**Product**
A child-sized bipedal humanoid robot that dances on stage in an opera headdress, with a stick in each fist.

**Who needs it**
- Theatres, parks and event companies want a dancer that performs several times a day.
- We sell through dealers. Their technicians set it up and repair it with hand tools.

**Volume and price**
- 500 a year.
- List price up to 30,000 euros; parts and assembly up to 15,000 euros.

**Performance**
- Eighteen driven axes. Buyers compare on this number, and each further axis costs a drive.
- Beats a stick through 90 degrees and back on every beat, at 100 beats a minute.
- Holds 1 kg at each fist with the arm stretched out level.
- Steps from foot to foot, standing on one leg with the knee bent 60 degrees. Each leg carries the robot half of the time.
- Sees what is in front of it while in costume.

**Size and mass**
- 1.0 to 1.3 m tall without the headdress.
- At most 500 mm wide across the hips, standing straight.
- 30.3 kg ready to perform, battery and costume included.

**Power**
- 48 V. Two hours of dancing at an average of 160 W.
- One person changes the battery, and takes the costume off, without tools.

**Handling and safety**
- A lifting point for a hand or a hoist's sling, good for 700 N upward.
- An emergency stop on the robot, to ISO 13850, that cuts motor power without the computer.
- Computer and main fuses can be reached with arms and head in place.

**Surroundings**
- Indoor, dry stages with dust and make-up powder.

**Must fit**
- The troupes' sticks, 16 mm in diameter and 210 mm long.

**Design reasoning**

**1. What the dance asks of the joints**

My first mass sum lands near 35 kg, above the target, so every load case uses 35 kg (343 N).

- Knee: with the hip over the ankle and 60 degrees of bend, the knee stands 126 mm off the load line. 343 N × 0.126 m = 43 N m.
- Hip, sideways: trunk and arms (15.6 kg at 87 mm) and the free leg (9.6 kg at about 190 mm) give 31 N m.
- Ankle: rising on the toe, 134 mm ahead of the ankle, takes 343 × 0.134 = 46 N m.
- Shoulder: 1 kg at 0.41 m takes 4.0 N m and the arm about 3.2, together 7.2 N m.
- Beating: 90 degrees in 0.3 s means 600 degrees/s at mid-swing and about 9 N m at the worst instant.

**2. Spending eighteen axes**

Six axes a leg and three an arm would give the ankle a sideways axis, but the arm would lose its twist, and the stick dance lives on that. I choose five a leg (hip yaw, roll and pitch, knee, ankle pitch) and four an arm (shoulder pitch, roll and yaw, elbow). Head, waist and wrists are fixed. Sideways balance then rests on the hips and on a sole at most 80 mm wide.

**3. Keeping heavy motors out of the swinging leg**

A drive at the knee is simpler, but its motor alone weighs 0.59 kg and would swing 230 mm below the hip. Instead the knee drive sits at the hip, in line with the hip pitch drive, and works the knee through equal 38 mm cranks and a 230 mm rod. The ankle drive sits 72 mm below the knee and works through a 22 mm crank and a 29 mm lever.

At both ends of knee travel the rod's lever arm shrinks to 19 mm, so 147 N m makes 7.7 kN.

- The 7075 rod, 12 × 10 mm, sees 64 MPa in its shank and 7,700 / (2 × 4.5 × 10) = 86 MPa beside the bores of its eyes, where fatigue has still to be worked out. It buckles at π² × 71,000 × 1,000 / 230² = 13 kN.
- The drive's output bearing is rated at 7.19 kN static, too little for that force. Each crank therefore has a journal that runs in a bronze bush in the opposite half of the limb.

**4. A hip that leans 40 degrees**

With the yaw axis upright, the pelvis would reach 179 mm behind the hip. Leaning yaw and roll axes by 40 degrees brings its rear edge to 179 × cos 40° − 68 × sin 40° = 93 mm. The roll drive's lower corner is then the rearmost point, at about 150 mm. The lean also splits the sideways moment between two drives: 24 N m on roll and 20 on yaw.

**5. One drive layout in three sizes**

Eighteen bought strain-wave sets would take too much of 15,000 euros. I use two planetary stages in one ring gear: sun 20, planets 28, ring 76, so (1 + 76/20)² = 23.04 to 1. No cable passes the ankle drive, so its suns can be smaller, and it reaches 31.9 to 1. With 95 % efficiency:

| Axis | Needs, N m | Rated / peak, N m | Degrees/s |
|---|---|---|---|
| Hip pitch | 19, trunk leaning 30 degrees | 53 / 147 | 440 |
| Knee | 43 | 53 / 147 | 440 |
| Hip roll, yaw | 24, 20 | 27 / 77 | 730 |
| Ankle, mid-travel | 46, briefly | 17 / 48 | 540 |
| Shoulder axes | 7.2 held, 9 beating | 9.2 / 26 | 990 |
| Elbow | 2.7 | 9.2 / 26 | 990 |

- Eight leg drives share one gear set, under 100 mm motors at hip pitch and knee and 70 mm motors at yaw and roll.
- At 147 N m each tooth contact of the output stage carries 147 / (3 × 2 × 0.0192) = 1.3 kN on a 10 mm face, so suns and planets are case-hardened 16MnCr5.
- The hip roll bearing sees 343 N at 84 mm and, across its axis, 20 N m of the sideways moment. That is about 1.6 kN equivalent, against 7.19 kN.
- Flat motors keep a leg drive at most 88 mm long, which decides the width over the hips.

**6. Structure at 500 a year**

- Thighs and shanks are pairs of 6061 halves, milled from block. Casting would save chips, but every half needs bearing or drive seats machined anyway. Milling asks for pocket corners of 5.5 mm radius and access from two sides.
- Hip brackets are milled from 7075.
- Above a milled pelvis, the trunk is laser-cut 6061 plate, 4 to 10 mm thick, screwed edge to face. This needs no tooling but drill jigs, and lets a dealer replace one plate.
- Shoulders and elbows use the same milled bracket, 2,000 a year.
- The forearm's load-carrying half is a curved shell, so it is investment-cast in A356 and machined at its seats.
- Body shells are moulded, mostly in PC-ABS, with draft and walls of about 2.5 mm.
- The lifting bar is 16 mm thick and spans 92 mm between two cheeks on the shoulder beam. 700 × 92 / 4 over 402 mm³ gives 40 MPa.

**7. Power, leads and stopping**

- The 46.8 V, 421 Wh pack slides into the back onto a floating plug. Two captive thumb screws hold it.
- Hip pitch and knee drives are coaxial, so one lead runs through both bores and only twists. Arm leads also run through the drives. At hips and knees other leads hang in open loops.
- The motor rail's switch stays on only while both contacts of the stop button are closed, whatever the computer does. A lost computer heartbeat also opens it.
- There are no brakes, which saves eighteen of them; the robot sinks when stopped.

**8. Bought parts**

Frameless motors, bearings, bushes, battery, computer, depth camera, inertial sensor, stop button, fan, speaker and connectors.

**9. Making**

- Turn housings with all seats and the thread in one chucking; mill the driver's pocket afterwards.
- Hob and harden suns and planets; broach ring gears.
- Ream the output carriers' planet pin holes to a position tolerance of 0.02 mm.
- Mill limb halves in two set-ups, then paint.
- Laser-cut trunk plates; drill and tap them on the mill or in jigs.

**10. Assembly and service**

1. Build and grease each drive on its own bench. Leave the large caps off.
2. Bolt the yaw drives into the pelvis, then add hip plate, spine plates, battery bay, shoulder beam and electronics.
3. Hang the hip brackets and drives, and bolt on the inner thigh halves, whose screws are reached only from the seam. Build foot into shank and shank into thigh, and close each limb while the compound round its journal bush is wet, so that the bush lines itself up.
4. Thread the hip lead and close the large caps.
5. Fit the side walls and build the arms outward.
6. Fit back, handle bar, chest, battery, head and costume.

For service the chest comes off forward, beneath the visor, which stays on. The chest's four screws are reached through holes in the back.

**11. Check against the brief**

- Eighteen axes: met.
- Height: met, 50 + 280 + 230 + 620 = 1,180 mm.
- Width: met, about 430 mm over the knee drives.
- Mass: missed, estimated at 35.4 kg against 30.3, of which the battery takes 2.7. Eighteen metal drives and milled limbs are the price of the torque. Question to the buyer: is this mass acceptable, or should we price magnesium limbs and housings? Magnesium is a third lighter, so it closes the gap only if 3 × 5.1 = 15 kg of aluminium gives way to it. Limbs, feet and hip brackets hold 7.1 kg and housings with their caps 5.0, so it saves at most 12.1 / 3 = 4.0 kg and leaves 31.4, which still misses. Another 1.1 kg must then come off other pieces; the mass stays open until the buyer answers.
- One-leg stepping: missed, for want of balance. Hip and knee torques are within rating. Rising on the toe takes 46 of the ankle's 48 N m peak, so that and balance are to be tested. With the trunk upright the weight falls 31 / 343 = 0.09 m inside the hip, past a sole whose middle stands 0.027 m outside it and whose edge lies only 0.04 − 0.027 = 0.013 m inside, so the soles must grow inward. They would meet in the middle, 0.087 m inside the hip and short of the weight, so the trunk must also lean over the standing leg; whether the hips' travel and the gap between the feet allow enough has to be worked out. The model below has neither the wider soles nor the lean, and this holds up its release.
- Beating: speed and torque suffice by calculation; to be tested.
- 1 kg at the fist: 7.2 of 9.2 N m at the shoulder; the stick's grip and the fist's bond are to be tested.
- 48 V: met, nominally 46.8 V.
- Two hours: met by calculation; to be tested. A pack of 328 Wh against 320 would leave almost nothing for ageing. To last at 80 % of its first capacity, the pack must hold at least 320 / 0.8 = 400 Wh; two strings of 4.5 Ah cells hold 46.8 × 9 = 421. The 26 cells, 21.7 mm thick and 70 mm long, lie in the 96 mm deep case in six rows of five and four, which stand 21.7 + 5 × 18.2 = 113 mm high in the 116 mm between its walls.
- Battery and costume without tools: met, two thumb screws and one. The cloth's tail is lifted for the battery.
- Lifting point, 700 N: twice the weight; to be proof-loaded, once the cheeks, their M4 screws and the beam are worked out as the bar is. In costume, the neck cloth must first be lifted off it.
- Emergency stop: a safe stop is missed. Power is cut without the computer, but nothing slows the sinking; conformity and the way the robot sinks are to be tested. The drivers go dead with the rail, so switches that close without power must then short each motor's windings; their type and their room on the driver boards have to be worked out. The model below doesn't have them, and this too holds up its release. Caught on one leg the robot can still topple, so the manual demands a barrier at shows and a sling during set-up.
- View: the camera looks through a slot in the collar; to be tested in costume.
- Access to computer and main fuses: met, with arms and head in place. A front collar that reached up into the visor would hold the chest until the visor was off. It therefore ends 450 mm above the hips, and the visor begins at 452.5, so the chest comes off beneath it. This leaves a slit of 2.5 to 4 mm round the neck, through which powder can enter.
- Dust: not shown. O-rings seal the drives' outputs; to be tested. The neck slit, the vents in the back and the smaller drives' open cable notches let powder in; filters and seals for them aren't in the model and must be added.
- Sticks: met, gripped in 15.6 mm holes.
- Cost: not costed. Shared gears, plate trunk and common brackets serve it, but parts and assembly must be priced against the 15,000 euros before release.
- Repair with hand tools: open. Drives are screwed in, but their gears are pressed and their stators bonded; a trial repair must show what a dealer can change.

Weak spots that remain: without a sideways ankle axis, a spread leg stands on the edge of its sole. It could tip there, so the controller loads a leg only while its sole is level from side to side; stance and steps in the model below still tilt the soles and must be changed together with the lean over the standing leg. Arms hanging straight down would meet the knee drives, so the controller holds them forward or out. With the power cut they can sink onto those drives; pads or end stops against this are missing from the model and have to be designed. Gear life is untested; tooth stresses must first be calculated for several shows a day.

design.py (build123d, millimetres) builds the pieces and their assembly, and ends with product, the parts list, where each made piece names the folder of its shop programs. Part 1 of 5:

FILE: design.py
"""A child-sized humanoid robot with eighteen axes, dancing in an opera headdress with a stick in each fist."""

import functools
import math
from bisect import bisect
from collections import namedtuple
from dataclasses import dataclass, replace
from itertools import accumulate

from build123d import *


# ---------------------------------------------------------------- fits and standard parts
PRESS = 0.03  # interference of pressed pieces
SEAT = 0.008  # interference of a shaft in its bearing
PIN_SEAT, BORE_SEAT = 0.02, 0.012  # interference of a hardened pin, and of a ball bearing's outside
HUB_PLAY, RACE_PLAY = 0.015, 0.01  # thin crossed roller rings slide onto a g6 hub and into an H6 bore, and are clamped by their faces
RUNNING, JOURNAL_PLAY, NEEDLE_PLAY = 0.04, 0.03, 0.01  # play in a slip hole, of a journal in its bush, and of a pin in its needles
BOND = 0.05  # play of a bonded seat
PILOT = 0.1  # play of a centring spigot
LEAD = 0.3  # lead-in chamfer
Thread = namedtuple("Thread", "pitch clear head counterbore key")
METRIC = {2: Thread(0.4, 2.4, 3.8, 4.3, 1.5), 2.5: Thread(0.45, 2.9, 4.5, 5, 2), 3: Thread(0.5, 3.4, 5.5, 6.2, 2.5), 4: Thread(0.7, 4.5, 7, 7.8, 3), 5: Thread(0.8, 5.5, 8.5, 9.2, 4)}
SUNK_HEAD = 2.24  # ISO 10642 head, in diameters
DRILL_POINT = 140
BALL_BEARINGS = {"684": (4, 9, 4), "688": (8, 16, 5), "6801": (12, 21, 5), "MR104": (4, 10, 3), "MR106": (6, 10, 3), "MR149": (9, 14, 3)}
BUSH_WALL = 1  # of steel-backed PTFE bushes, and their flanges
CIRCLIPS = {8: (7.6, 0.8, 1.5), 12: (11.5, 1, 1.8)}  # DIN 471: groove, thickness, width
BOARD_T = 1.6

# ---------------------------------------------------------------- joint drives
PLANETS, PLANET_CLOCK = 3, 30  # the pins stand between the flange screws
PRESSURE_ANGLE, BACKLASH = 20, 0.03  # mm taken off each wheel's teeth: a mesh bears 0.08 of radial error
RING_LAND = (6, 0.01)  # length and interference of the plain land that centres the ring gear round the slow planets
GEAR_GAP, THRUST_T = 0.2, 0.3  # end play of carriers and planets; the hard plates between them and the aluminium
PINION_SETBACK = 0.3  # keeps the rotor's pinion off the end of the floating sun
FLANGE_SCREWS, CAP_SCREWS, DOWEL_ANGLES = 6, 4, (210, 330)  # two dowels carry the torque, and let a link go on in one position only
FINE_PITCH, RUN_OUT, WALL_PILOT = 0.5, 0.8, 1.8  # of the two threads that clamp the output bearing; the plain bore behind the housing's
NUT_GAP, LIP_PLAY = 0.15, 0.3  # round the ring nut: to the link, and to the housing's lip
SEAL_CORD, SEAL_GROOVE = 1, (0.85, 1.3)  # an O-ring runs on the nut; depth and width of its groove
AIR_GAP, MAGNET_OVERHANG = 0.6, 2
WAVE_H, BEARING_WEB, SHIM_T, HUB_WEB = 1, 1, 0.5, 7.5  # the rotor's two bearings stand back to back on a web of the wall
ENCODER_T, ENCODER_GAP, ENCODER_HUB, SOFT_PRESS = 1.5, 0.3, 3, 0.08
MOUTH_DEPTH = 3.5  # the cable tube stands on a shoulder behind the carrier's bell mouth
RIM_WALL, CAP_SPIGOT, BOARD_PLAY, POCKET_CORNER = 1, 1, 0.2, 2.2  # the driver lies in a pocket, whose rim carries the cap
FLUTES, FLUTE_D, FLUTE_DEPTH = 12, 18, 3.5
COLLAR_HOLES = (9, 16, (-15, 0, 15))  # against weight, from the large motor's room: diameter, depth, angles between two mounting screws
Teeth = namedtuple("Teeth", "sun planet ring")
Socket = namedtuple("Socket", "plug angle radius facing aside", defaults=(1, 0))  # radius: of its mouth; facing out (1) or toward the bore (-1)
NANO_FIT_PEGS = (1.7, 3.22, 7.5)  # Molex 105313: diameter, distance behind the mouth, pitch


@dataclass(frozen=True)
class Gearbox:
    name: str  # of the size
    train: str  # of the two like planetary stages in it
    module: float
    teeth: Teeth
    bearing: tuple  # crossed rollers: bore, outside, width
    bearing_z: float
    nut: tuple  # outside, spanner holes
    nose_z: float
    nose_d: float
    face_z: float  # the mounting face
    plate: float  # thickness of the ring that it is bolted to
    mount: tuple  # thread, circle, depth
    flange: tuple  # thread, circle, depth
    dowel: tuple  # diameter, length, how far it stands out
    recess: float  # how deep the output sits in its link
    carrier_z: float  # rear face of the output carrier
    widths: tuple  # slow planets, first carrier, fast planets
    slow_pin: tuple
    fast_pin: tuple
    planet_bores: tuple  # slow, fast
    ring_d: float
    wall: float  # bearing wall between gears and motor
    wall_holes: tuple  # for the spanner: diameter, circles
    rotor_bearing: str
    hub_fit: tuple  # of the rotor hub on its shaft: how much its bore is under size, depth of the two flats
    tube: tuple  # bore, outside
    tube_bearing: str  # carries the tube's rear end in the rotor hub
    mouth: float  # bell mouth of the cable bore
    output_code: tuple  # bore and outside of the output's encoder ring
    rotor_code: tuple  # and of the rotor's

    small = property(lambda g: g.name == "Small")
    stage_ratio = property(lambda g: 1 + g.teeth.ring / g.teeth.sun)
    orbit = property(lambda g: g.module * (g.teeth.sun + g.teeth.planet))
    pilot = property(lambda g: g.bearing[0] - 1)
    slow_z = property(lambda g: g.carrier_z + THRUST_T + GEAR_GAP)
    pin_z = property(lambda g: g.slow_z + g.widths[0] - g.slow_pin[1])
    middle_z = property(lambda g: g.slow_z + g.widths[0] + GEAR_GAP)
    fast_z = property(lambda g: g.middle_z + g.widths[1] + GEAR_GAP)
    ring_z = property(lambda g: g.bearing_z + g.bearing[2])
    ring_end = property(lambda g: g.fast_z + g.widths[2] + GEAR_GAP)
    wall_z = property(lambda g: g.ring_end + THRUST_T)
    wall_d = property(lambda g: g.ring_d + 1)
    stem = property(lambda g: BALL_BEARINGS[g.tube_bearing][0])
    sun_bore = property(lambda g: g.stem + 0.4)


@dataclass(frozen=True)
class Drive:
    name: str
    gears: Gearbox
    d: float  # over the motor
    collar_d: float  # over the mounting face
    length: float
    stator: tuple  # outside, stack, length over the windings, air gap diameter, rim
    rotor_bore: float
    slots: int
    poles: int
    lead_d: float
    phases: tuple  # angles at which the three winding ends enter the driver
    board_z: float
    cap_screw: tuple  # thread, length, circle, how deep its head is sunk
    cap_clock: float
    sockets: tuple  # on the driver, from J1 on
    ports: tuple  # the cap's cable notches: angles, width, height
    torque: tuple  # of the motor, N m, rated and peak
    rpm: int
    grams: tuple  # stack, windings, rotor

    fluted = property(lambda d: d.d > d.collar_d)
    stack_z = property(lambda d: d.gears.wall_z + d.gears.wall + 1 + (d.stator[2] - d.stator[1]) / 2)
    hub_end = property(lambda d: d.board_z - 3.5)
    code_z = property(lambda d: d.hub_end + ENCODER_GAP)
    tube_bearing_z = property(lambda d: d.hub_end - BALL_BEARINGS[d.gears.tube_bearing][2])
    shaft_end = property(lambda d: d.tube_bearing_z - 0.5)
    web_z = property(lambda d: d.hub_end - HUB_WEB)
    rear_bearing_z = property(lambda d: d.web_z - SHIM_T - BALL_BEARINGS[d.gears.rotor_bearing][2])
    front_bearing_z = property(lambda d: d.rear_bearing_z - WAVE_H - BEARING_WEB - BALL_BEARINGS[d.gears.rotor_bearing][2])
    lead_circle = property(lambda d: (d.stator[0] + d.stator[3]) / 2)
    board_top = property(lambda d: d.board_z + BOARD_T)
    rim_z = property(lambda d: d.board_top + BOARD_PLAY + CAP_SPIGOT)
    pocket_d = property(lambda d: d.d - 2 * RIM_WALL - 2 * FLUTE_DEPTH * d.fluted)
    amps = property(lambda d: round(d.torque[0] * d.rpm * math.pi / 30 / VOLTS, 1))  # at rated torque and full speed


VOLTS = 48
ARM_GEARS = Gearbox("Small", "Small", module=0.5, teeth=Teeth(20, 28, 76), bearing=(30, 41, 5), bearing_z=4, nut=(35, 1.2), nose_z=2, nose_d=44, face_z=6, plate=4, mount=(3, 52, 7), flange=(3, 23, 7),
                    dowel=(3, 8, 3), recess=1, carrier_z=10.2, widths=(7, 4.2, 4), slow_pin=(4, 15.8), fast_pin=(4, 8), planet_bores=(7.01, 8.99), ring_d=44, wall=4, wall_holes=(2.6, [37.5]),
                    rotor_bearing="688", hub_fit=(0.025, 0.3), tube=(5, 6), tube_bearing="MR106", mouth=11, output_code=(8, 19), rotor_code=(23, 28))  # 23.04 to 1
ANKLE_GEARS = replace(ARM_GEARS, train="Ankle", teeth=Teeth(17, 31, 79), tube_bearing="MR104", output_code=(4, 19))  # 31.9 to 1; no cable passes, so the suns can be smaller
LEG_GEARS = Gearbox("Leg", "Leg", module=0.8, teeth=Teeth(20, 28, 76), bearing=(50, 66, 8), bearing_z=5, nut=(57, 2.1), nose_z=3, nose_d=74, face_z=19, plate=10, mount=(4, 85, 11), flange=(5, 40, 10),
                    dowel=(5, 12, 5), recess=1.5, carrier_z=15, widths=(10, 4.5, 6), slow_pin=(8, 25), fast_pin=(6, 10), planet_bores=(11.98, 9.98), ring_d=68, wall=4.5, wall_holes=(4.1, [49, 60]),
                    rotor_bearing="6801", hub_fit=(0.04, 0.4), tube=(8, 9), tube_bearing="MR149", mouth=14, output_code=(12, 25), rotor_code=(34, 40))  # 23.04 to 1
COLLAR_T = 11
SMALL = Drive("Small", ARM_GEARS, d=58, collar_d=58, length=67, stator=(50, 14, 22, 35, 1.6), rotor_bore=26, slots=18, poles=20, lead_d=1.2, phases=(248, 270, 292), board_z=55.8,
              cap_screw=(2, 12, 54, 2), cap_clock=45, sockets=(Socket("Nano-Fit", 0, 22), Socket("wires", 180, 21, -1)), ports=([0], 14, 7.3), torque=(0.42, 1.2), rpm=3800, grams=(69, 43, 49))
ANKLE = replace(SMALL, gears=ANKLE_GEARS)
MEDIUM = Drive("Medium", LEG_GEARS, d=80, collar_d=96, length=87, stator=(70, 18, 28, 51, 2), rotor_bore=40, slots=18, poles=20, lead_d=1.6, phases=(156, 180, 204), board_z=72.5,
               cap_screw=(2.5, 16, 75, 2.5), cap_clock=0, sockets=(Socket("XT30", -45, 32), Socket("XT30", 45, 32)), ports=([-45, 45], 22, 10.4), torque=(1.25, 3.5), rpm=2800, grams=(160, 95, 105))
LARGE = Drive("Large", LEG_GEARS, d=112, collar_d=96, length=87, stator=(100, 15, 27, 75, 2.5), rotor_bore=62, slots=24, poles=28, lead_d=1.6, phases=(250, 270, 290), board_z=72.5,
              cap_screw=(2.5, 16, 106, 1), cap_clock=45, sockets=(Socket("XT60", 0, 28), Socket("levers", 180, 33, -1), Socket("Nano-Fit", 0, 22, aside=18), Socket("GH", 0, 26, aside=-14)),
              ports=([0], 14, 10.4), torque=(2.4, 6.7), rpm=1700, grams=(250, 170, 170))
CAP_T, COVER_SCREW, CAP_BOSS = 2, 2, (56, 1)  # the boss is the raised middle of a large cap
HUB_WINDOW = 8  # the spanner reaches the wall through the large rotor
Block = namedtuple("Block", "width high t bore radius")  # radius: of its face toward the bore
CABLE_BLOCKS = {"Hip": Block(*LARGE.ports[1:], 6, 7.2, 49), "Knee": Block(*LARGE.ports[1:], 10, 4.7, 49),  # rubber blocks grip the leads in the large caps' notches,
                "Small": Block(6, 5, 3, 2.8, 8), "Large": Block(9, 10, 3, 4.7, 11.5)}  # and on the drivers, where they keep the twist in the bore from the leads' ends
BLOCK_SLIT = 0.5  # each block opens, to go round a finished lead

LEFT, RIGHT = 1, -1
SIDES = {LEFT: "left", RIGHT: "right"}
RANGES = {"hip yaw": (-20, 45), "hip roll": (-15, 35), "hip pitch": (-30, 100), "knee": (0, 120), "ankle": (-35, 45),
          "shoulder pitch": (-90, 177), "shoulder roll": (-5, 110), "shoulder yaw": (-150, 150), "elbow": (-10, 120)}  # within these the controller keeps the limbs from meeting each other
POSE = {LEFT: {"hip yaw": 14, "hip roll": 4, "hip pitch": 30, "knee": 62, "shoulder pitch": 42, "shoulder roll": 29, "shoulder yaw": 35, "elbow": 52, "grip": 95},
        RIGHT: {"hip yaw": 8, "hip roll": 1.5, "hip pitch": 28, "knee": 64.6, "shoulder pitch": 33, "shoulder roll": 70, "shoulder yaw": -25, "elbow": 8, "grip": 0}}

# ---------------------------------------------------------------- hips, in the pelvis frame: x to the left, y back along the roll axes, z up the yaw axes
HIP_TILT = 40
YAW_X, YAW_Y, YAW_Z = 78, 118, 59  # output face of the yaw drive
ROLL_X, ROLL_Y = 87, 74.5  # output face of the roll drive
BRACKET_R, BRACKET_HUB_R, YAW_SLAB, ROLL_FOOT = 52, 30, 9.5, 7
PELVIS_R, HIP_PLATE_R, HIP_PLATE_CORNER, HIP_PLATE_T = 61, 67, 12, 4  # the plate has a corner at each screw
PELVIS_Z = YAW_Z + LEG_GEARS.face_z - LEG_GEARS.plate
PELVIS_TOP = YAW_Z + LEG_GEARS.face_z + COLLAR_T + 0.5
HIP_PLATE_TOP = PELVIS_TOP + HIP_PLATE_T
HIP_SCREW_R, HIP_SCREW_ANGLES = 55.5, (-90, -45, 0, 45, 90)
HIP_CABLE_X, HIP_CABLES = 36, {"Hip": (166, 6), "Leg": (70, 7.2)}  # y and bore of the bush for each feed
HIP_CABLE_HOLE = 20  # an XT60 plug passes
SPINE_X, SPINE_T, SPINE_SCREWS = 17, 10, (80, 156)
IMU_SIZE, IMU_HOLES = (20, 36, 10), 28

# ---------------------------------------------------------------- legs, in their own plane: x back, y up, z outward from the seam
THIGH, SHANK, ANKLE_HEIGHT = 230, 280, 50
LEG_OFFSET = 26.5  # from the roll axis to the seam
PITCH_Z = LEG_GEARS.face_z - LEG_GEARS.plate / 2 - LEG_OFFSET  # output faces of the three drives
KNEE_DRIVE_Z, ANKLE_DRIVE_Z, ANKLE_DRIVE_Y = 12.5, 9, -72
BARREL_R, BARREL_Z, THIGH_STEP = 60, 48, -66
LEG_WALL, POCKET_R, BOSS_R = 3, 5.5, 5
THIGH_OUTLINE = [(-59.5, 8, 9), (-57, -218, 12), (-6, -258, 24), (24, -246, 19), (26, -180, 120), (60, 0, 9)]  # depths
THIGH_HALF = {"outer": (37, 28), "inner": (39, 28)}  # thickness at the step and at the knee
THIGH_EDGE, SHANK_EDGE = 7, 6
THIGH_SCREWS = [(-52.5, -82), (-52, -134), (-51.5, -184), (38.5, -82), (28.5, -134), (21, -174)]
BARREL_SCREW_R, BARREL_SCREWS, BARREL_GRIP = 55.5, (0, 30, 60, 120, 150, 180), 23  # driven along the knee drive's flutes
THIGH_DOWELS = {(0, BARREL_SCREW_R): 0.02, (25, -154): 0.1}  # with the play of each in the inner half: the first locates it, the second clocks it
THIGH_GROMMETS, THIGH_TIE = [(12, -86), (-4, -174)], (4, -130)
THIGH_BAYS, SHANK_BAYS = (-108, -150, -200), (-102, -140, -175, -212, -246)  # lower ends of the pockets, each as deep as the taper allows
KNEE_GAP, KNEE_LEVER = 17.5, 120  # half the gap between the cheeks; lever's angle on the shank
ANKLE_GAP, ANKLE_LEVER = 9.5, 5  # the same at the foot
SIDE_GAP, END_PLAY = 0.5, 0.1  # beside a rod or hub, and what of it a pivot's flanged bushes leave
ANKLE_STOP, STOP_FACE = 47, ((-11, 26), 150)  # the lean at which the shank lands on the foot's lug; root and direction of that face, from the ankle axis
KNEE_BUSH, ANKLE_BUSH = (15, 9, 23), (10, 7, 18)  # bore, length, flange
JOURNAL_BUSH, JOURNAL_WALL, JOURNAL_FLOAT = 10, 2, 0.4  # a crank's bush: length, wall, and the play of the seat in which it is bonded
KNEE_SEATS, ANKLE_SEAT, ANKLE_COLLAR = {"outer": 16, "inner": 18}, 13, (15, 1.5)  # each axle is pressed up to its step
SHANK_OUTLINE = [(-42, -20, 9), (-42, -92, 60), (-28, -150, 200), (-14, -296, 14), (14, -296, 14), (38, -57, 32), (-4, -27, 20)]
SHANK_HALF = (34, 20)  # thickness at the drive and at the ankle
SHANK_SCREWS = [(-34, -34), (-31, -112), (-19, -180), (-13, -244)]
SHANK_DOWELS = {(-16, -212): 0.06}  # with the knee axle it lines up the halves
SHIN_STRIP = (-162, 86, 14, 24, 1)  # upper end, length, width above and below, thickness
Linkage = namedtuple("Linkage", "length crank lever pin tip reach eye width t crank_t journal bore bush_z")  # tip, reach: small end and half length of the lever's pin; bush_z: where the journal's bush starts, from the seam
KNEE_LINK = Linkage(THIGH, crank=38, lever=38, pin=12, tip=10, reach=16, eye=11.5, width=12, t=10, crank_t=7, journal=16, bore=11, bush_z=0)  # the rod carries 7.7 kN at most
ANKLE_LINK = Linkage(SHANK + ANKLE_DRIVE_Y, crank=22, lever=29, pin=8, tip=7, reach=9, eye=7.5, width=8, t=8, crank_t=4.5, journal=12, bore=6.5, bush_z=7)
SOLE_T, FOOT_PLATE_T = 6, 4
SOLE_Z = SOLE_T - ANKLE_HEIGHT
SHOE_ROWS = [(-132, 37, 20, 3), (-85, 39, 27, 3), (-40, 37, 39, 3), (0, 35, 46, 3.5), (62, 33, 46, 3.5)]  # x, half width, height, fullness
SOLE_OUTLINE = [(-134, -41, 36), (64, -35, 30), (64, 35, 30), (-134, 41, 36)]
FOOT_OUTLINE = [(-120, -32, 28), (52, -27, 24), (52, 27, 24), (-120, 32, 28)]
TIE_MOUNT = (12.5, 3.2)
GROMMET = (13, 16, 20, 17.4, 2)  # bore, which a Nano-Fit plug passes; hole, rim, lip, their height
CABLE_BUSH = (HIP_CABLE_HOLE + 0.2, 26)

# ---------------------------------------------------------------- trunk and head: heights above the hip pitch axis, depths from the shells' seam
SEAM_Y, SHELL_WALL, DRAFT, SEAM_GAP, BACK_GAP = 15, 2.5, 1.5, 0.1, 0.4
TRUNK_ROWS = [(106, 119, 82, 82), (150, 123, 87, 85), (215, 123, 90, 85), (285, 122, 91, 85), (345, 130, 88, 84), (385, 133, 81, 80), (423, 131, 74, 76)]  # height, half width, front, back
TRUNK_ENDS = dict(start=(14, "flat"), end=(20, "flat"))
END_CUT, END_DRAFT = 0.5, 1
TRUNK_TOP = TRUNK_ROWS[-1][0] - END_CUT
YOKE = [(380, 40, 14), (430, 90, 0), (490, 90, 0)]  # height, half width, corner radius
BIB = [(113, 90, 50), (201, 160, 0), (490, 160, 0)]  # the chest's lower edge, above the belly band
NECK_ROWS = [(421, 79, 53), (428, 72, 50), (437, 57, 46), (448, 46.5, 43.5), (462, 43.5, 42.5), (480, 43, 42)]  # height, half width, half depth
HEAD_ROWS = [(452, 46, 72, 48), (480, 56, 83, 58), (520, 65, 90, 71), (550, 69, 92, 76), (620, 69, 90, 76)]
HEAD_ENDS = dict(start=(12, "flat"), end=(62, "dome"))
HEAD_TOP, JAW_LINE = HEAD_ROWS[-1][0] - END_CUT, 474
HEAD_SEAT, HEAD_Z, HEAD_PLATE, HEAD_HOLES = 54, 538, (62, 50), (48, 36)
FRAME_T, BULKHEAD_T, FRAME_FRONT, FRAME_BACK = 6, 4, 34, 66
DECK_Z, ROOF_Z, FRAME_TOP = 216, 345, 414
SIDE_SCREWS, FRONT_SCREWS = (-24, 5, 34), (-72, 72)
BEAM_Y, BEAM_SCREW_X, SHOULDER_TIES = 30, 14, (363, 406)  # beam and bulkhead tie the side plates together behind and before the shoulder drives, at these heights
HANDLE_X, HANDLE_T, HANDLE_SCREWS = 50, 8, (361, 385)  # the handle's two cheeks stand on the beam
HANDLE_AT, HANDLE_D, HANDLE_SLOT = (116, 425), 16, (378, 416)  # its bar, which also takes a hoist's sling; ends of the cheeks' slots in the back shell
BACK_SCREW_X, NECK_SCREWS, DECK_SCREWS = 84, (-10, 18), (-24, 4, 32)
CHEST_BOSSES = [(x, z) for x in (-99, 99) for z in (232, 335)]
Standoff = namedtuple("Standoff", "m length stud flats socket")
CHEST_STANDOFF, VISOR_STANDOFF, KEY_HOLE = Standoff(4, 25, 8, 7, 10), Standoff(3, 60, 6, 5.5, 8), 10  # the chest's screws are reached through holes in the back
BATTERY_STANDOFF, BATTERY_SCREWS = Standoff(4, FRAME_BACK - BEAM_Y - FRAME_T, 6, 7, 10), [(-28, 359), (28, 359)]  # steel posts for the pack's captive thumb screws
THUMB_HEAD, THUMB_COLLAR, THUMB_THREAD, THUMB_WAIST = (16, 3.5), (8, 6), (4, 8), 3  # DIN 464: diameter and length of each
VISOR_BOSSES, VISOR_SEAT, VISOR_RIB = [(-28, 570), (28, 570)], 50, (1.5, 6, 4)  # the ribs: thickness, height, how far they reach into the head shell
LAP, LAP_ROOT, LAP_T, BELLY_LAP = 7, 3, 1.5, 124  # the flanges on which chest, belly band and collar are bonded
STOP_AT, STOP_SEAT, STOP_WELL = (-88, 388), 72, 26  # beside the neck cloth's tail
STOP_THREAD, STOP_COLLAR, STOP_HEAD, STOP_RISE, STOP_TRAVEL, STOP_DEEP, STOP_TABS, STOP_NUT = (16, 9.5), (20, 5), (30, 14), 27, 4, 28, (8.8, 13.3, 6), (-6, -2)
CAMERA, CAMERA_Z, CAMERA_HOLES, CAMERA_SLOT = (90, 25, 25), 398, 45, (84, 15)
CAMERA_SPACER = 12  # brings the lenses close behind the slot, which leaves them 87 by 58 degrees
BEZEL = (97, 31, 81, 11)  # the pod round the camera: length, height, how far forward it stands, lean
BATTERY, BATTERY_DOOR, DOOR_Z = (120, 96, 120), (122, 20, 154), 289  # width, depth, height
GUIDE_PIN, GUIDE_Y, GUIDE_PLAY = (4, 16), -14, 0.3  # two pins lead the battery onto its plug
PANEL_PLUG, PLUG_FLANGE, PLUG_HOLES, PLUG_FLOAT = (21, 10, 17.5), (44, 15, 5.8), 33, 0.8  # XT90
SHOULDER_SCREW = (4, 6, 3)  # shoulder, its length, thread
COMPUTER, COMPUTER_Z, COMPUTER_HOLES = (84, 62, 26), 342, (76, 54)
POWER_BOARD, POWER_Z, POWER_HOLES, BOARD_SPACER = (116, 92), 243, (108, 84), 6
LIMB_SOCKETS = {"hip": (11.5, -POWER_BOARD[1] / 2), "leg": (33, -POWER_BOARD[1] / 2), "leg bus": (48, -31), "arm": (50, 20)}
POWER_SOCKETS = {"battery": (0, 26), **{(side, limb): (side * x, y) for limb, (x, y) in LIMB_SOCKETS.items() for side in SIDES},
                 "computer": (-26, 40), "buses": (26, 40), "fan": (51, -3), "stop": (-44, 34), "brake": (-52, -16)}  # from J1 on
POWER_REFS = {use: f"J{k}" for k, use in enumerate(POWER_SOCKETS, 1)}
ARM_SOCKET_PEG, BATTERY_PADS = (1.3, -1.34), (4.4, 14)  # Molex 105309: diameter, x from the pins; hole and pitch for the battery's wires
BRAKE_RESISTOR, BRAKE_AT, BRAKE_HOLES = (28, 54, 12), (-78, 227), 47
Port = namedtuple("Port", "plug at out row")
PLUGS = {"XT90": (21.5, 10.5, 10), "JST XH 2": (7.6, 6, 5), "JST PH 2": (6.1, 4.8, 4.5), "JST GH 4": (6.5, 4.5, 3), "JST GH 10": (14, 4.5, 3), "USB-C": (8.4, 2.6, 6.5)}  # width, height and depth of the socket
COMPUTER_PORTS = {use: Port(plug, (side * (COMPUTER[0] / 2 - 8), y, 12), (side, 0, 0), (0, 1, 0)) for use, plug, side, y in (
    ("supply", "JST XH 2", RIGHT, -14), ("sensor", "JST GH 4", RIGHT, 0), ("speaker", "JST PH 2", RIGHT, 14), ("buses", "JST GH 10", LEFT, -11), ("camera", "USB-C", LEFT, 12))}
BATTERY_PORT, CAMERA_PORT = Port("XT90", (0, FRAME_BACK - BATTERY[1], 300), (0, -1, 0), (1, 0, 0)), Port("USB-C", (CAMERA[0] / 2, 0, 12), (1, 0, 0), (0, 0, 1))
ARM_TIE, SENSOR_TIE, STOP_TIE, STOP_SLOT = (66, 331), (-52, 250), (28, 318), (-78, 312, 18, 10)
IMU_PORT = Port("JST GH 4", (0, 0, IMU_SIZE[2]), (0, 0, 1), (1, 0, 0))
FAN, FAN_HOLES, VENT_X, VENT_Z, SPEAKER = (40, 10), 32, 84, 282, (40, 6)
VENTS, VENT_PITCH, VENT_SLOT = 7, 9, (28, 4)

# ---------------------------------------------------------------- arms
SHOULDER_X, SHOULDER_Z, UPPER_ARM, FOREARM = 170, 383, 178, 208
ARM_OFFSET, DRUM_MIDDLE = 56, 35  # from one drive's output to the next one's axis; where the two axes cross
SIDE_X = SHOULDER_X - ARM_OFFSET - ARM_GEARS.nose_z - FRAME_T
DRUM_D, NECK_D, SLEEVE_D, SLEEVE_BORE = 67, 54, 62.5, 58.3
SHOULDER_PLATE, SHOULDER_DISC, SPIGOT = 10, (35.5, 44), 8
SLEEVE_LENGTH = UPPER_ARM - ARM_OFFSET - SHOULDER_DISC[1]
SLEEVE_WINDOW = [(12, 8, 4), (12, 69, 4)]  # half width, height, corner radius
ARM_CABLE_Y, ARM_POCKET, BRACKET_TIE = -39, 20, (37.5, 45)
CRADLE_D, CRADLE_END, CRADLE_TOP, CRADLE_FILLET = 61, -4, 20, 2  # a bracket's wall reaches round its drive, past four of the six screws
FOREARM_ROWS = [(-28, 28, 41, 6), (14, 27, 41, 6), (38, 24.5, 41, 5.5), (64, 21, 27, 2.7), (90, 18.5, 19, 2.1), (160, 13.5, 13.5, 2), (188, 12, 12, 2)]  # x, half width, half height, fullness
FOREARM_SCREWS, ELBOW_RECESS = (78, 136), 32
FIST_D, CUFF = 57, (46, 31)  # cuff: length from the middle of the ball, diameter at its end
GRIP_SLANT, STICK_ABOVE = {LEFT: 0, RIGHT: -35}, {LEFT: 114, RIGHT: 130}
STICK_D, GRIP_D, STICK_LENGTH = 16, 15.6, 210

# ---------------------------------------------------------------- costume
CROWN_T, BAND_T, ARCH_Z = 4, 2, 518
CROWN_OUTLINE = [(32, HEAD_TOP, 40), (78, 590, 60), (97, 545, 20), (104, 508, 14), (142, 490, 18), (170, 518, 30), (188, 550, 2), (158, 546, 4), (158, 586, 8), (121, 630, 3), (138, 642, 4),
                 (131, 650, 4), (114, 637, 3), (58, 673, 2), (68, 708, 3), (59, 711, 3), (50, 678, 1), (44, 680, 1), (12, 784, 3), (8, 806, 5)]
WING_EYE = (133, 524, 30, 14, 40)  # x, height, length, width, slant
RED_BAND = (112, 140, 60)  # inner and outer radius, half angle
BEAD_ROWS = {"Gold bead": (20, 125, 9, 13), "White bead": (15, 150, 13, 9.5)}  # diameter, radius of the row, count, step
WING_BEADS = [(126, 562), (144, 548)]
POMPOMS = {"Red pompom": (40, [(0, 799), (-156, 574), (156, 574)]), "Green pompom": (42, [(-134, 644), (134, 644)]), "Yellow pompom": (32, [(-63, 705), (63, 705)])}
SPIRE_TRIM = [(0, 772), (30, 679), (0, 690)], [(0, 742), (13, 700), (0, 704)]  # the raised arrowhead on the spire, and its opening
PIPING, PIPED_CORNERS, WING_SCROLL = 5, 7, (125, 525, 21)  # width of the raised rim, which runs round the face and out to the wings' tips; where it curls over each eye
CLOTH, CLOTH_Z, CLOTH_TAIL, CLOTH_HEM = (108, 130, 50, 1), 424, 222, 10  # half width, depth, corner radius, thickness; lower edge; what hangs down the back
HEAD_BAND = (125, 88.5, 12, 0.4)  # radius, half width, thickness, squeeze on the head
BRIM_Z, BRIM_T = HEAD_ROWS[-1][0] - HEAD_ENDS["end"][0], 1.5  # top of the sheet that carries headdress and cloth
BRIM_HOLE, BRIM_TABS, BRIM_TONGUE = (73, 55), (18, 42), (24, 22)  # round the head: half width, corner radius; width and height of what is bent up
HAT_SEAT, HAT_Z = 77, 570  # the boss on the back of the head to which it is screwed


# ================================================================ features that many pieces share
def polar(radius, angle):
    return radius * math.cos(math.radians(angle)), radius * math.sin(math.radians(angle))


def chamfered(corners):
    """(diameter, z) corners; a third number chamfers that corner."""
    points = []
    for before, (d, z, *edge), after in zip((corners[-1], *corners), corners, (*corners[1:], corners[0])):
        here = Vector(d / 2, z)
        points += [here + (Vector(n[0] / 2, n[1]) - here).normalized() * edge[0] for n in (before, after)] if edge else [here]
    return [(2 * p.X, p.Y) for p in points]


def half_section(*corners):
    """The sketch of a turned piece."""
    with BuildSketch(Plane.XZ) as sketch:
        with BuildLine():
            Polyline(*[(d / 2, z) for d, z in chamfered(corners)], close=True)
        make_face()
    return sketch.sketch


def outline(corners, plane=Plane.XY, radius=0):
    """A sketch through (x, y) corners, rounded by a third number or else by radius."""
    with BuildSketch(plane) as sketch:
        with BuildLine():
            Polyline(*[c[:2] for c in corners], close=True)
        make_face()
        for x, y, *own in corners:
            if r := (own[0] if own else radius):
                fillet(sketch.vertices().sort_by_distance((x, y, 0))[0], r)
    return sketch.sketch


def both_sides(corners):
    """Corners of the right half, continued by their mirror image."""
    return [*corners, *[(-x, *rest) for x, *rest in reversed(corners) if x]]


def lever(a, radius_a, b, radius_b, plane=Plane.XY):
    """The sketch of two circles and the tangents that join them."""
    a, b = Vector(a), Vector(b)
    way, spread = math.degrees(math.atan2((b - a).Y, (b - a).X)), math.degrees(math.acos((radius_a - radius_b) / (b - a).length))
    on_a = [a + Vector(polar(radius_a, way + t)) for t in (spread, 180, -spread)]
    on_b = [b + Vector(polar(radius_b, way + t)) for t in (-spread, 0, spread)]
    with BuildSketch(plane) as sketch:
        with BuildLine():
            ThreePointArc(*on_a)
            Line(on_a[2], on_b[0])
            ThreePointArc(*on_b)
            Line(on_b[2], on_a[0])
        make_face()
    return sketch.sketch


def level(z):
    return Plane.XY.offset(z)


UP, DOWN = (0, 0, 1), (0, 0, -1)


def seats(points, out=UP):
    """Places of holes and screws: z points out of the face."""
    return [Plane(origin=p, z_dir=out).location for p in points]


def bolt_circle(circle, z, out=UP, count=FLANGE_SCREWS, clock=0, centre=(0, 0)):
    return seats([Vector(*centre, z) + Vector(polar(circle / 2, clock + k * 360 / count)) for k in range(count)], out)


def sink(places, *corners):
    """Cuts a round hole of the given half section at each place."""
    tool = revolve(half_section(*corners), Axis.Z, mode=Mode.PRIVATE)
    add([place * tool for place in places], mode=Mode.SUBTRACT)


def point_of(d):
    return d / 2 / math.tan(math.radians(DRILL_POINT / 2))


def drilled(places, d, length):
    sink(places, (0, 0), (d, 0), (d, -length), (0, -length))


def bored(places, d, length, edge=LEAD):
    sink(places, (0, 0), (d + 2 * edge, 0), (d, -edge), (d, -length), (0, -length))


def tapped(places, m, depth):
    core, floor = m - METRIC[m].pitch, depth + 2 * METRIC[m].pitch
    sink(places, (0, 0), (m, 0), (m, -depth), (core, -depth), (core, -floor), (0, -floor - point_of(core)))


def reamed(places, d, depth, overrun=1):
    sink(places, (0, 0), (d, 0), (d, -depth), (d - 0.2, -depth), (d - 0.2, -depth - overrun), (0, -depth - overrun - point_of(d - 0.2)))


def counterbored(places, m, grip, above):
    """Each place is the face that the screw's head bears on."""
    t = METRIC[m]
    sink(places, (0, above), (t.counterbore, above), (t.counterbore, 0), (t.clear, 0), (t.clear, -grip), (0, -grip))


def countersunk(places, m, length):
    head, clear = SUNK_HEAD * m, METRIC[m].clear
    sink(places, (0, 0), (head, 0), (clear, (clear - head) / 2), (clear, -length), (0, -length))


def gear(module, teeth, z=0, tip=1, root=1.25, thinned=BACKLASH, clock=0):
    """The sketch of an involute wheel with a tooth on x; tip and root in modules."""
    pitch, angle = module * teeth / 2, math.radians(PRESSURE_ANGLE)
    base, top, bottom = pitch * math.cos(angle), pitch + tip * module, pitch - root * module

    def half(r):
        slope = math.acos(min(base / r, 1))
        return math.degrees((math.pi / 2 - thinned / module) / teeth + math.tan(angle) - angle - math.tan(slope) + slope)

    start, edges = max(base, bottom), []
    for k in range(teeth):
        at = lambda r, side, tooth=k: polar(r, clock + tooth * 360 / teeth + side * half(r))
        for side in (-1, 1):
            edges.append(Edge.make_three_point_arc(at(start, side), at(0.6 * start + 0.4 * top, side), at(top, side)))
            edges += [Edge.make_line(at(bottom, side), at(start, side))] if start > bottom else []
        edges += [Edge.make_line(at(top, -1), at(top, 1)), Edge.make_line(at(bottom, 1), at(bottom, -1, k + 1))]
    return Pos(0, 0, z) * Face(Wire(edges))


# ================================================================ standard parts
def make_ring(bore, outside, length, edge=0):
    with BuildPart() as ring:
        rim = (edge,) if edge else ()
        revolve(half_section((bore, 0), (outside, 0, *rim), (outside, length, *rim), (bore, length)), Axis.Z)
    return ring.part


def make_screw(standard, m, length):
    with BuildPart() as screw:
        if standard == "ISO10642":
            top = 0
            revolve(half_section((0, -length), (m, -length, m / 10), (m, (1 - SUNK_HEAD) * m / 2), (SUNK_HEAD * m, 0), (0, 0)), Axis.Z)
        else:
            top = m
            revolve(half_section((0, -length), (m, -length, m / 10), (m, 0), (METRIC[m].head, 0), (METRIC[m].head, m, m / 10), (0, m)), Axis.Z)
        with BuildSketch(level(top)):
            RegularPolygon(0.35 * m, 6, major_radius=False)
        extrude(amount=-0.4 * m, mode=Mode.SUBTRACT)
    return screw.part


def make_dowel(d, length):
    return make_ring(0, d, length, d / 10)


def make_bush(bore, length, wall=BUSH_WALL):
    return make_ring(bore, bore + 2 * wall, length, LEAD)


def make_flanged_bush(bore, length, flange):
    """Its flange seats on z = 0, and its body goes down."""
    outside, end = bore + 2 * BUSH_WALL, BUSH_WALL - length
    with BuildPart() as bush:
        revolve(half_section((bore, BUSH_WALL), (flange, BUSH_WALL), (flange, 0), (outside, 0), (outside, end + 0.6), (outside - 0.44, end), (bore, end)), Axis.Z)
        fillet(bush.edges().filter_by(GeomType.CIRCLE).group_by(Axis.Z)[-1].sort_by(SortBy.RADIUS)[0], 0.9 * BUSH_WALL)
        Box(0.1 + 0.008 * outside, flange, 2 * length, align=(Align.CENTER, Align.MAX, Align.CENTER), mode=Mode.SUBTRACT)  # the strip's joint
    return bush.part


def make_circlip(shaft):
    groove, t, width = CIRCLIPS[shaft]
    with BuildPart() as clip:
        with BuildSketch():
            with Locations((0.2 * width, 0)):
                Circle(groove / 2 + 0.8 * width)
            with Locations([polar(groove / 2 + 1.6, 180 + k * 26) for k in (-1, 1)]):
                Circle(1.65)
                Circle(0.6, mode=Mode.SUBTRACT)
            Circle(groove / 2, mode=Mode.SUBTRACT)
            Rectangle(shaft, shaft / 4, align=(Align.MAX, Align.CENTER), mode=Mode.SUBTRACT)
        extrude(amount=t)
    return clip.part


def make_standoff(s):
    with BuildPart() as standoff:
        with BuildSketch():
            RegularPolygon(s.flats / 2, 6, major_radius=False)
        extrude(amount=s.length)
        revolve(half_section((0, 0), (s.m, 0), (s.m, -s.stud, LEAD), (0, -s.stud)), Axis.Z)
        drilled([Pos(0, 0, s.length)], s.m, s.socket)
    return standoff.part


def make_shoulder_screw():
    d, length, m = SHOULDER_SCREW
    with BuildPart() as screw:
        revolve(half_section((0, -7), (m, -7, LEAD), (m, -1.5), (m - 0.7, -1.5), (m - 0.7, 0), (d, 0), (d, length), (7, length), (7, length + m, LEAD), (0, length + m)), Axis.Z)
        with BuildSketch(level(length + m)):
            RegularPolygon(1, 6, major_radius=False)
        extrude(amount=-1.8, mode=Mode.SUBTRACT)
    return screw.part


def make_thumb_screw(waist=0):
    """waist: the length of the thin shank that makes it captive."""
    (head, thick), (collar, high), (m, length) = THUMB_HEAD, THUMB_COLLAR, THUMB_THREAD
    shank = [(m, -waist), (THUMB_WAIST, -waist), (THUMB_WAIST, 0)] if waist else [(m, 0)]
    with BuildPart() as screw:
        revolve(half_section((0, -waist - length), (m, -waist - length, 0.4), *shank, (collar, 0), (collar, high), (head, high, 0.4), (head, high + thick, 0.4), (0, high + thick)), Axis.Z)
        with BuildSketch(level(high)):
            with PolarLocations(head / 2, 36):
                Rectangle(0.5, 0.5, rotation=45)
        extrude(amount=thick, mode=Mode.SUBTRACT)
    return screw.part


def make_insert(s):
    with BuildPart() as insert:
        revolve(half_section((s.m, 0), (s.m + 1, 0), (s.m + 1, -s.stud), (s.m, -s.stud)), Axis.Z)
    return insert.part


def make_ball_bearing(size, ring):
    bore, outside, width = BALL_BEARINGS[size]
    split = bore + (outside - bore) / 3
    return make_ring(bore, split - 0.1, width) if ring == "inner" else make_ring(split + 0.1, outside, width, LEAD)


def make_crossed_roller(g, ring):
    bore, outside, width = g.bearing
    track, roller, middle = (bore + outside) / 2 - 0.5, width / 4, width / 2
    with BuildPart() as bearing:
        if ring == "outer":
            revolve(half_section((track + 0.5, 0), (outside, 0, 0.2), (outside, width, 0.2), (track + 0.5, width), (track + 0.5, middle + roller),
                                 (track + 0.5 + 2 * roller, middle), (track + 0.5, middle - roller)), Axis.Z)
        else:  # the rollers are one ridge on this ring
            revolve(half_section((bore, 0, 0.2), (track - 0.5, 0), (track - 0.5, middle - roller), (track, middle - roller), (track + 2 * roller, middle),
                                 (track, middle + roller), (track - 0.5, middle + roller), (track - 0.5, width), (bore, width, 0.2)), Axis.Z)
    return bearing.part


# ================================================================ pieces of a joint drive
def mount_holes(g):
    return bolt_circle(g.mount[1], g.face_z, DOWN, clock=30)


def cap_holes(d, z):
    return bolt_circle(d.cap_screw[2], z, UP, CAP_SCREWS, d.cap_clock)


def planet_places(g, z):
    return [Pos(*polar(g.orbit / 2, PLANET_CLOCK + k * 360 / PLANETS), z) for k in range(PLANETS)]


def flange_dowels(g, z, out=DOWN):
    return seats([(*polar(g.flange[1] / 2, angle), z) for angle in DOWEL_ANGLES], out)


def fine_threads(g):
    """Diameter, start and end of each thread that clamps the output bearing."""
    return {"carrier": (g.bearing[0], g.recess + NUT_GAP, g.bearing_z + RUN_OUT), "nut": (g.bearing[0], g.recess + NUT_GAP, g.bearing_z),
            "housing": (g.wall_d, g.wall_z - FINE_PITCH, g.wall_z + g.wall - WALL_PILOT), "wall": (g.wall_d, g.wall_z, g.wall_z + g.wall - WALL_PILOT + FINE_PITCH)}


def housing_blank(d):
    g, collar_end = d.gears, d.gears.face_z + COLLAR_T
    lip, groove, groove_z = g.nut[0] + LIP_PLAY, g.nut[0] + 2 * SEAL_GROOVE[0], g.bearing_z - SEAL_GROOVE[1]
    race, seat, pilot, (thread, start, end) = g.bearing[1] + RACE_PLAY, d.stator[0] + BOND, g.wall_d + RUNNING, fine_threads(g)["housing"]
    room, motor_z = d.stator[0] - 2 * d.stator[4] + 1.4, g.wall_z + g.wall
    step = [] if d.d == d.collar_d else [(d.collar_d, collar_end - 5), (d.d, collar_end)] if d.fluted else [(d.collar_d, collar_end, 0.5), (d.d, collar_end)]
    winding_room = [(room, d.stack_z), (room, motor_z), (pilot, motor_z, LEAD)] if room > pilot else [(pilot, d.stack_z)]
    return ((lip, g.nose_z), (g.nose_d, g.nose_z, 0.5), (g.nose_d, g.face_z), (d.collar_d, g.face_z, 0.5), *step, (d.d, d.rim_z, LEAD), (seat, d.rim_z), (seat, d.stack_z), *winding_room,
            (pilot, end), (thread, end), (thread, start), (thread - FINE_PITCH, start), (thread - FINE_PITCH, start - RUN_OUT), (g.ring_d, start - 2 * RUN_OUT),
            (g.ring_d, g.ring_z - 0.3), (race, g.ring_z - 0.3, LEAD), (race, g.bearing_z), (groove, g.bearing_z), (groove, groove_z), (lip, groove_z))


def driver_pocket(d, play=0):
    """The sketch of the driver's seat, which leaves a boss standing for each screw of the cap."""
    with BuildSketch() as sketch:
        Circle((d.pocket_d - play) / 2)
        with PolarLocations(d.cap_screw[2] / 2, CAP_SCREWS, d.cap_clock):
            Circle((d.cap_screw[2] - d.stator[0] - BOARD_PLAY + play) / 2, mode=Mode.SUBTRACT)
        corners = sketch.vertices().group_by(lambda v: round(math.hypot(v.X, v.Y), 3))[-1]
        fillet([v for v in corners if abs(v.Y) > 0.01], POCKET_CORNER - play / 2)
    return sketch.sketch


def cable_notches(d):
    angles, width, high = d.ports
    with BuildSketch(level(d.board_top)) as notches:
        with Locations([Rot(0, 0, angle) * Pos(d.d / 2, 0) for angle in angles]):
            Rectangle(20, width)
    extrude(notches.sketch, high, mode=Mode.SUBTRACT)


def flute_places(d, z):
    return bolt_circle(d.d + FLUTE_D - 2 * FLUTE_DEPTH, z, count=FLUTES)


def make_housing(d):
    g = d.gears
    with BuildPart() as housing:
        revolve(half_section(*housing_blank(d)), Axis.Z)
        if d.d < d.collar_d:
            drilled(mount_holes(g), g.mount[0], COLLAR_T)  # tapped through the collar
        else:
            tapped(mount_holes(g), g.mount[0], g.mount[2])
        extrude(Pos(0, 0, d.board_z) * driver_pocket(d), d.rim_z - d.board_z, UP, mode=Mode.SUBTRACT)
        cable_notches(d)
        tapped(cap_holes(d, d.rim_z), d.cap_screw[0], 3.2 * d.cap_screw[0])
        if d.fluted:
            hole, depth, angles = COLLAR_HOLES
            drilled(flute_places(d, d.rim_z), FLUTE_D, d.rim_z - g.face_z)  # for cooling
            sink([p for a in angles for p in bolt_circle(g.mount[1], g.wall_z + g.wall, clock=a)], (0, 0), (hole, 0), (hole, -depth), (0, -depth - point_of(hole)))
    return housing.part


def make_output_carrier(g):
    hub, tube, start = g.bearing[0] - HUB_PLAY, g.tube[1] + BOND, fine_threads(g)["carrier"][1]
    pins, hole = planet_places(g, g.carrier_z), g.slow_pin[0] - PIN_SEAT
    with BuildPart() as carrier:
        revolve(half_section((g.mouth, 0), (g.pilot, 0, LEAD), (g.pilot, start), (hub, start, 0.2), (hub, g.ring_z), (g.bearing[0] + 4, g.ring_z),
                             (g.bearing[0] + 4, g.carrier_z, LEAD), (tube, g.carrier_z, LEAD), (tube, MOUTH_DEPTH), (g.tube[0], MOUTH_DEPTH), (g.tube[0], MOUTH_DEPTH - 0.5)), Axis.Z)
        tapped(bolt_circle(g.flange[1], 0, DOWN), g.flange[0], g.flange[2])
        reamed(flange_dowels(g, 0), g.dowel[0] - PIN_SEAT, g.dowel[1] - g.dowel[2])
        if g.small:
            reamed(pins, hole, g.carrier_z - g.pin_z, 0.6)
        else:  # the pins bear over the carrier's whole thickness
            drilled(pins, hole, g.carrier_z)
    return carrier.part


def make_ring_nut(g):
    """Clamps the output bearing's inner ring; the seal runs on its outside."""
    (thread, start, end), (outside, hole) = fine_threads(g)["nut"], g.nut
    with BuildPart() as nut:
        revolve(half_section((thread, start), (outside, start), (outside, end, LEAD), (thread, end)), Axis.Z)
        drilled(bolt_circle((thread + outside) / 2, start, DOWN), hole, 1.5)
    return nut.part


def make_seal(g):
    with BuildPart() as seal:
        Torus((g.nut[0] + SEAL_CORD) / 2, SEAL_CORD / 2)
    return seal.part


def make_front_thrust_plate(g):
    with BuildPart() as plate:
        add(make_ring(g.tube[1] + 0.4, g.bearing[0] + 4, THRUST_T))
        drilled(planet_places(g, THRUST_T), g.slow_pin[0] + 0.2, THRUST_T)
    return plate.part


def make_rear_thrust_plate(g):
    return make_ring(g.module * (g.teeth.sun + 4), g.ring_d - 0.2, THRUST_T)


def ring_blank(g):
    length, tips, (land, tight) = g.ring_end - g.ring_z, g.module * (g.teeth.ring - 1.8), RING_LAND
    return (tips, 0), (g.ring_d + tight, 0, 0.5), (g.ring_d + tight, land), (g.ring_d + PRESS, land + 1), (g.ring_d + PRESS, length, 0.5), (tips, length)


def make_ring_gear(g):
    with BuildPart() as ring:  # the knurl behind the land, which carries its torque, is drawn smooth
        revolve(half_section(*ring_blank(g)), Axis.Z)
        extrude(ring_gaps(g), g.ring_end - g.ring_z, UP, mode=Mode.SUBTRACT)
    return ring.part


def ring_gaps(g):
    return gear(g.module, g.teeth.ring, tip=1.25, root=1.1, thinned=-BACKLASH, clock=(g.teeth.planet + 1) % 2 * 180 / g.teeth.ring)


def planet_sizes(g, stage):
    return (g.widths[0], g.planet_bores[0]) if stage == "slow" else (g.widths[2], g.planet_bores[1])


def make_planet(g, stage):
    width, bore = planet_sizes(g, stage)
    with BuildPart() as planet:
        extrude(gear(g.module, g.teeth.planet), width, UP)
        drilled([Pos(0, 0, width)], bore, width)
    return planet.part


def make_slow_sun(g):
    length = g.widths[0] + GEAR_GAP + g.widths[1]
    with BuildPart() as sun:  # its teeth run on through the first carrier as a spline
        extrude(gear(g.module, g.teeth.sun), length, UP)
        drilled([Pos(0, 0, length)], g.sun_bore, length)
    return sun.part


def sun_spline(g):
    return gear(g.module, g.teeth.sun, tip=1 - PRESS / 2 / g.module, root=0.55, thinned=BACKLASH + 2 * PRESS)  # tight on flanks and tips


def carrier_blank(g):
    t, bore, outside = g.widths[1], g.module * (g.teeth.sun - 0.5), g.orbit + 2 * g.fast_pin[0]
    return (bore, 0), (outside, 0, LEAD), (outside, t, LEAD), (bore, t)


def make_fast_carrier(g):
    t = g.widths[1]
    with BuildPart() as carrier:
        revolve(half_section(*carrier_blank(g)), Axis.Z)
        extrude(sun_spline(g), t, UP, mode=Mode.SUBTRACT)
        drilled(planet_places(g, t), g.fast_pin[0] - PIN_SEAT, t)
        drilled([Rot(0, 0, 180 / PLANETS) * p for p in planet_places(g, t)], g.fast_pin[0] - 0.2, t)  # grease passes between the stages
    return carrier.part


def across_flats(g):
    return BALL_BEARINGS[g.rotor_bearing][0] - 2 * g.hub_fit[1]


def make_rotor_shaft(d):
    g = d.gears
    seat, neck, teeth_end = BALL_BEARINGS[g.rotor_bearing][0], g.module * (g.teeth.sun - 2.5) - 0.15, g.fast_z + g.widths[2]
    with BuildPart() as shaft:
        revolve(half_section((0, teeth_end), (neck, teeth_end), (neck, d.front_bearing_z - 0.6), (seat + 2, d.front_bearing_z - 0.6), (seat + 2, d.front_bearing_z),
                             (seat + SEAT, d.front_bearing_z), (seat + SEAT, d.shaft_end, LEAD), (0, d.shaft_end)), Axis.Z)
        extrude(gear(g.module, g.teeth.sun, teeth_end), g.widths[2] - PINION_SETBACK, DOWN)
        drilled([Pos(0, 0, d.shaft_end)], g.sun_bore, d.shaft_end)
        with BuildSketch(level(d.web_z)):  # two flats carry the motor's torque, and their ends stop the hub
            with GridLocations(across_flats(g) + seat, 1, 2, 1):
                Rectangle(seat, seat)
        extrude(amount=d.shaft_end - d.web_z, mode=Mode.SUBTRACT)
    return shaft.part


def make_bearing_wall(d):
    """Screws into the housing, and clamps thrust plate, ring gear and the output bearing's outer ring."""
    g, (hole, circles) = d.gears, d.gears.wall_holes
    seat, back, top, web = BALL_BEARINGS[g.rotor_bearing][1], g.wall_z + g.wall, d.web_z - SHIM_T, d.rear_bearing_z - WAVE_H
    with BuildPart() as wall:
        revolve(half_section((seat + 0.5, g.wall_z), (g.wall_d, g.wall_z, LEAD), (g.wall_d, back), (seat + 4, back, 1), (seat + 4, top, LEAD), (seat + 0.02, top, LEAD), (seat + 0.02, web),
                             (seat - 3.5, web), (seat - 3.5, web - BEARING_WEB), (seat - BORE_SEAT, web - BEARING_WEB), (seat - BORE_SEAT, d.front_bearing_z), (seat + 0.5, d.front_bearing_z - 1)), Axis.Z)
        for k, circle in enumerate(circles):
            drilled(bolt_circle(circle, back, clock=30 * k), hole, g.wall - 1.5)
    return wall.part

def hub_blank(d):
    g = d.gears
    bore, seat, race = across_flats(g) - 0.2, d.rotor_bore - BOND, BALL_BEARINGS[g.tube_bearing][1] - BORE_SEAT
    start, end = d.stack_z - MAGNET_OVERHANG, d.stack_z + d.stator[1] + MAGNET_OVERHANG
    return ((d.rotor_bore - 4, start), (seat, start, LEAD), (seat, end), (d.rotor_bore + 3, end), (d.rotor_bore + 3, d.hub_end, LEAD), (race, d.hub_end, LEAD), (race, d.tube_bearing_z),
            (race - 1.2, d.tube_bearing_z), (race - 1.2, d.shaft_end), (bore, d.shaft_end), (bore, d.web_z, g.hub_fit[1] + LEAD), (d.rotor_bore - 4, d.web_z))


def hub_bore(g):
    d = BALL_BEARINGS[g.rotor_bearing][0] - g.hub_fit[0]
    with BuildSketch() as bore:
        Circle(d / 2)
        Rectangle(across_flats(g), d, mode=Mode.INTERSECT)
    return bore.face()


def make_rotor_hub(d):
    with BuildPart() as hub:
        revolve(half_section(*hub_blank(d)), Axis.Z)
        extrude(hub_bore(d.gears), d.hub_end, UP, mode=Mode.SUBTRACT)
        if d is LARGE:
            drilled(bolt_circle(d.gears.wall_holes[1][0], d.hub_end, count=12), HUB_WINDOW, HUB_WEB)
    return hub.part


def make_cable_tube(d):
    return make_ring(*d.gears.tube, d.code_z + ENCODER_HUB - 1 - MOUTH_DEPTH)


def make_encoder_hub(g):
    """Caps the cable tube: it carries the output's encoder ring, and keeps the leads off the tube's edge."""
    (bore, tube), seat = g.tube, g.output_code[0] + SOFT_PRESS
    with BuildPart() as hub:
        revolve(half_section((tube - SOFT_PRESS, 0, LEAD), (seat, 0, LEAD), (seat, ENCODER_T), (seat + 1.5, ENCODER_T), (seat + 1.5, ENCODER_HUB), (bore, ENCODER_HUB, 0.7),
                             (bore, ENCODER_HUB - 1), (tube - SOFT_PRESS, ENCODER_HUB - 1)), Axis.Z)
    return hub.part


def make_encoder_shaft(d):
    """Takes the cable tube's place in an ankle drive; the encoder ring is bonded on flush with its end."""
    return make_ring(0, d.gears.stem, d.code_z + ENCODER_T - MOUTH_DEPTH)


def make_shaft_bush(g):
    return make_ring(g.stem + BOND, g.tube[1], g.carrier_z - MOUTH_DEPTH, LEAD)


def make_stator_stack(d):
    outside, stack, _, gap, _ = d.stator
    with BuildPart() as stator:
        with BuildSketch():
            Circle(outside / 2)
            Circle(gap / 2, mode=Mode.SUBTRACT)
            with PolarLocations(gap / 2, d.slots):
                Rectangle(2.4, 1.2, mode=Mode.SUBTRACT)
        extrude(amount=stack)
    return stator.part


def make_windings(d):
    outside, stack, over, gap, rim = d.stator
    tall, outer, inner = (over - stack) / 2, outside - 2 * rim, gap + 2.6
    with BuildPart() as windings:
        for root, tip in ((0, -tall), (stack, stack + tall)):
            revolve(half_section((inner, root), (outer, root), (outer, tip, 1), (inner, tip, 1)), Axis.Z)
        with BuildSketch(level(stack + tall)):  # the three ends, soldered into the driver
            with Locations([polar(d.lead_circle / 2, a) for a in d.phases]):
                Circle(d.lead_d / 2)
        extrude(amount=d.board_z + BOARD_T + 0.5 - d.stack_z - stack - tall)
    return windings.part


def make_rotor(d):
    outside = d.stator[3] - 2 * AIR_GAP
    with BuildPart() as rotor:
        with BuildSketch(level(-MAGNET_OVERHANG)):
            Circle(outside / 2)
            Circle(d.rotor_bore / 2, mode=Mode.SUBTRACT)
            with PolarLocations(outside / 2, d.poles):
                Rectangle(4, 0.5, mode=Mode.SUBTRACT)
        extrude(amount=d.stator[1] + 2 * MAGNET_OVERHANG)
    return rotor.part


def socket_mouth(s):
    """On a driver; x is the way that the plug comes out."""
    return Rot(0, 0, s.angle) * Pos(s.radius, s.aside) * Rot(0, 0, 90 - 90 * s.facing)


def peg_holes(mouth):
    _, behind, pitch = NANO_FIT_PEGS
    return [mouth * Pos(-behind, k * pitch / 2) for k in (-1, 1)]


def make_driver(d):
    with BuildPart() as board:  # its rim is bedded in heat-conducting silicone, through which the housing cools it
        with BuildSketch():
            add(driver_pocket(d, BOARD_PLAY))
            Circle(d.gears.tube[0], mode=Mode.SUBTRACT)
            with Locations([polar(d.lead_circle / 2, a) for a in d.phases]):
                Circle(d.lead_d / 2 + 0.1, mode=Mode.SUBTRACT)
            for place in (s for s in d.sockets if s.plug == "Nano-Fit"):
                with Locations(peg_holes(socket_mouth(place))):
                    Circle(NANO_FIT_PEGS[0] / 2, mode=Mode.SUBTRACT)
        extrude(amount=BOARD_T)
    return board.part
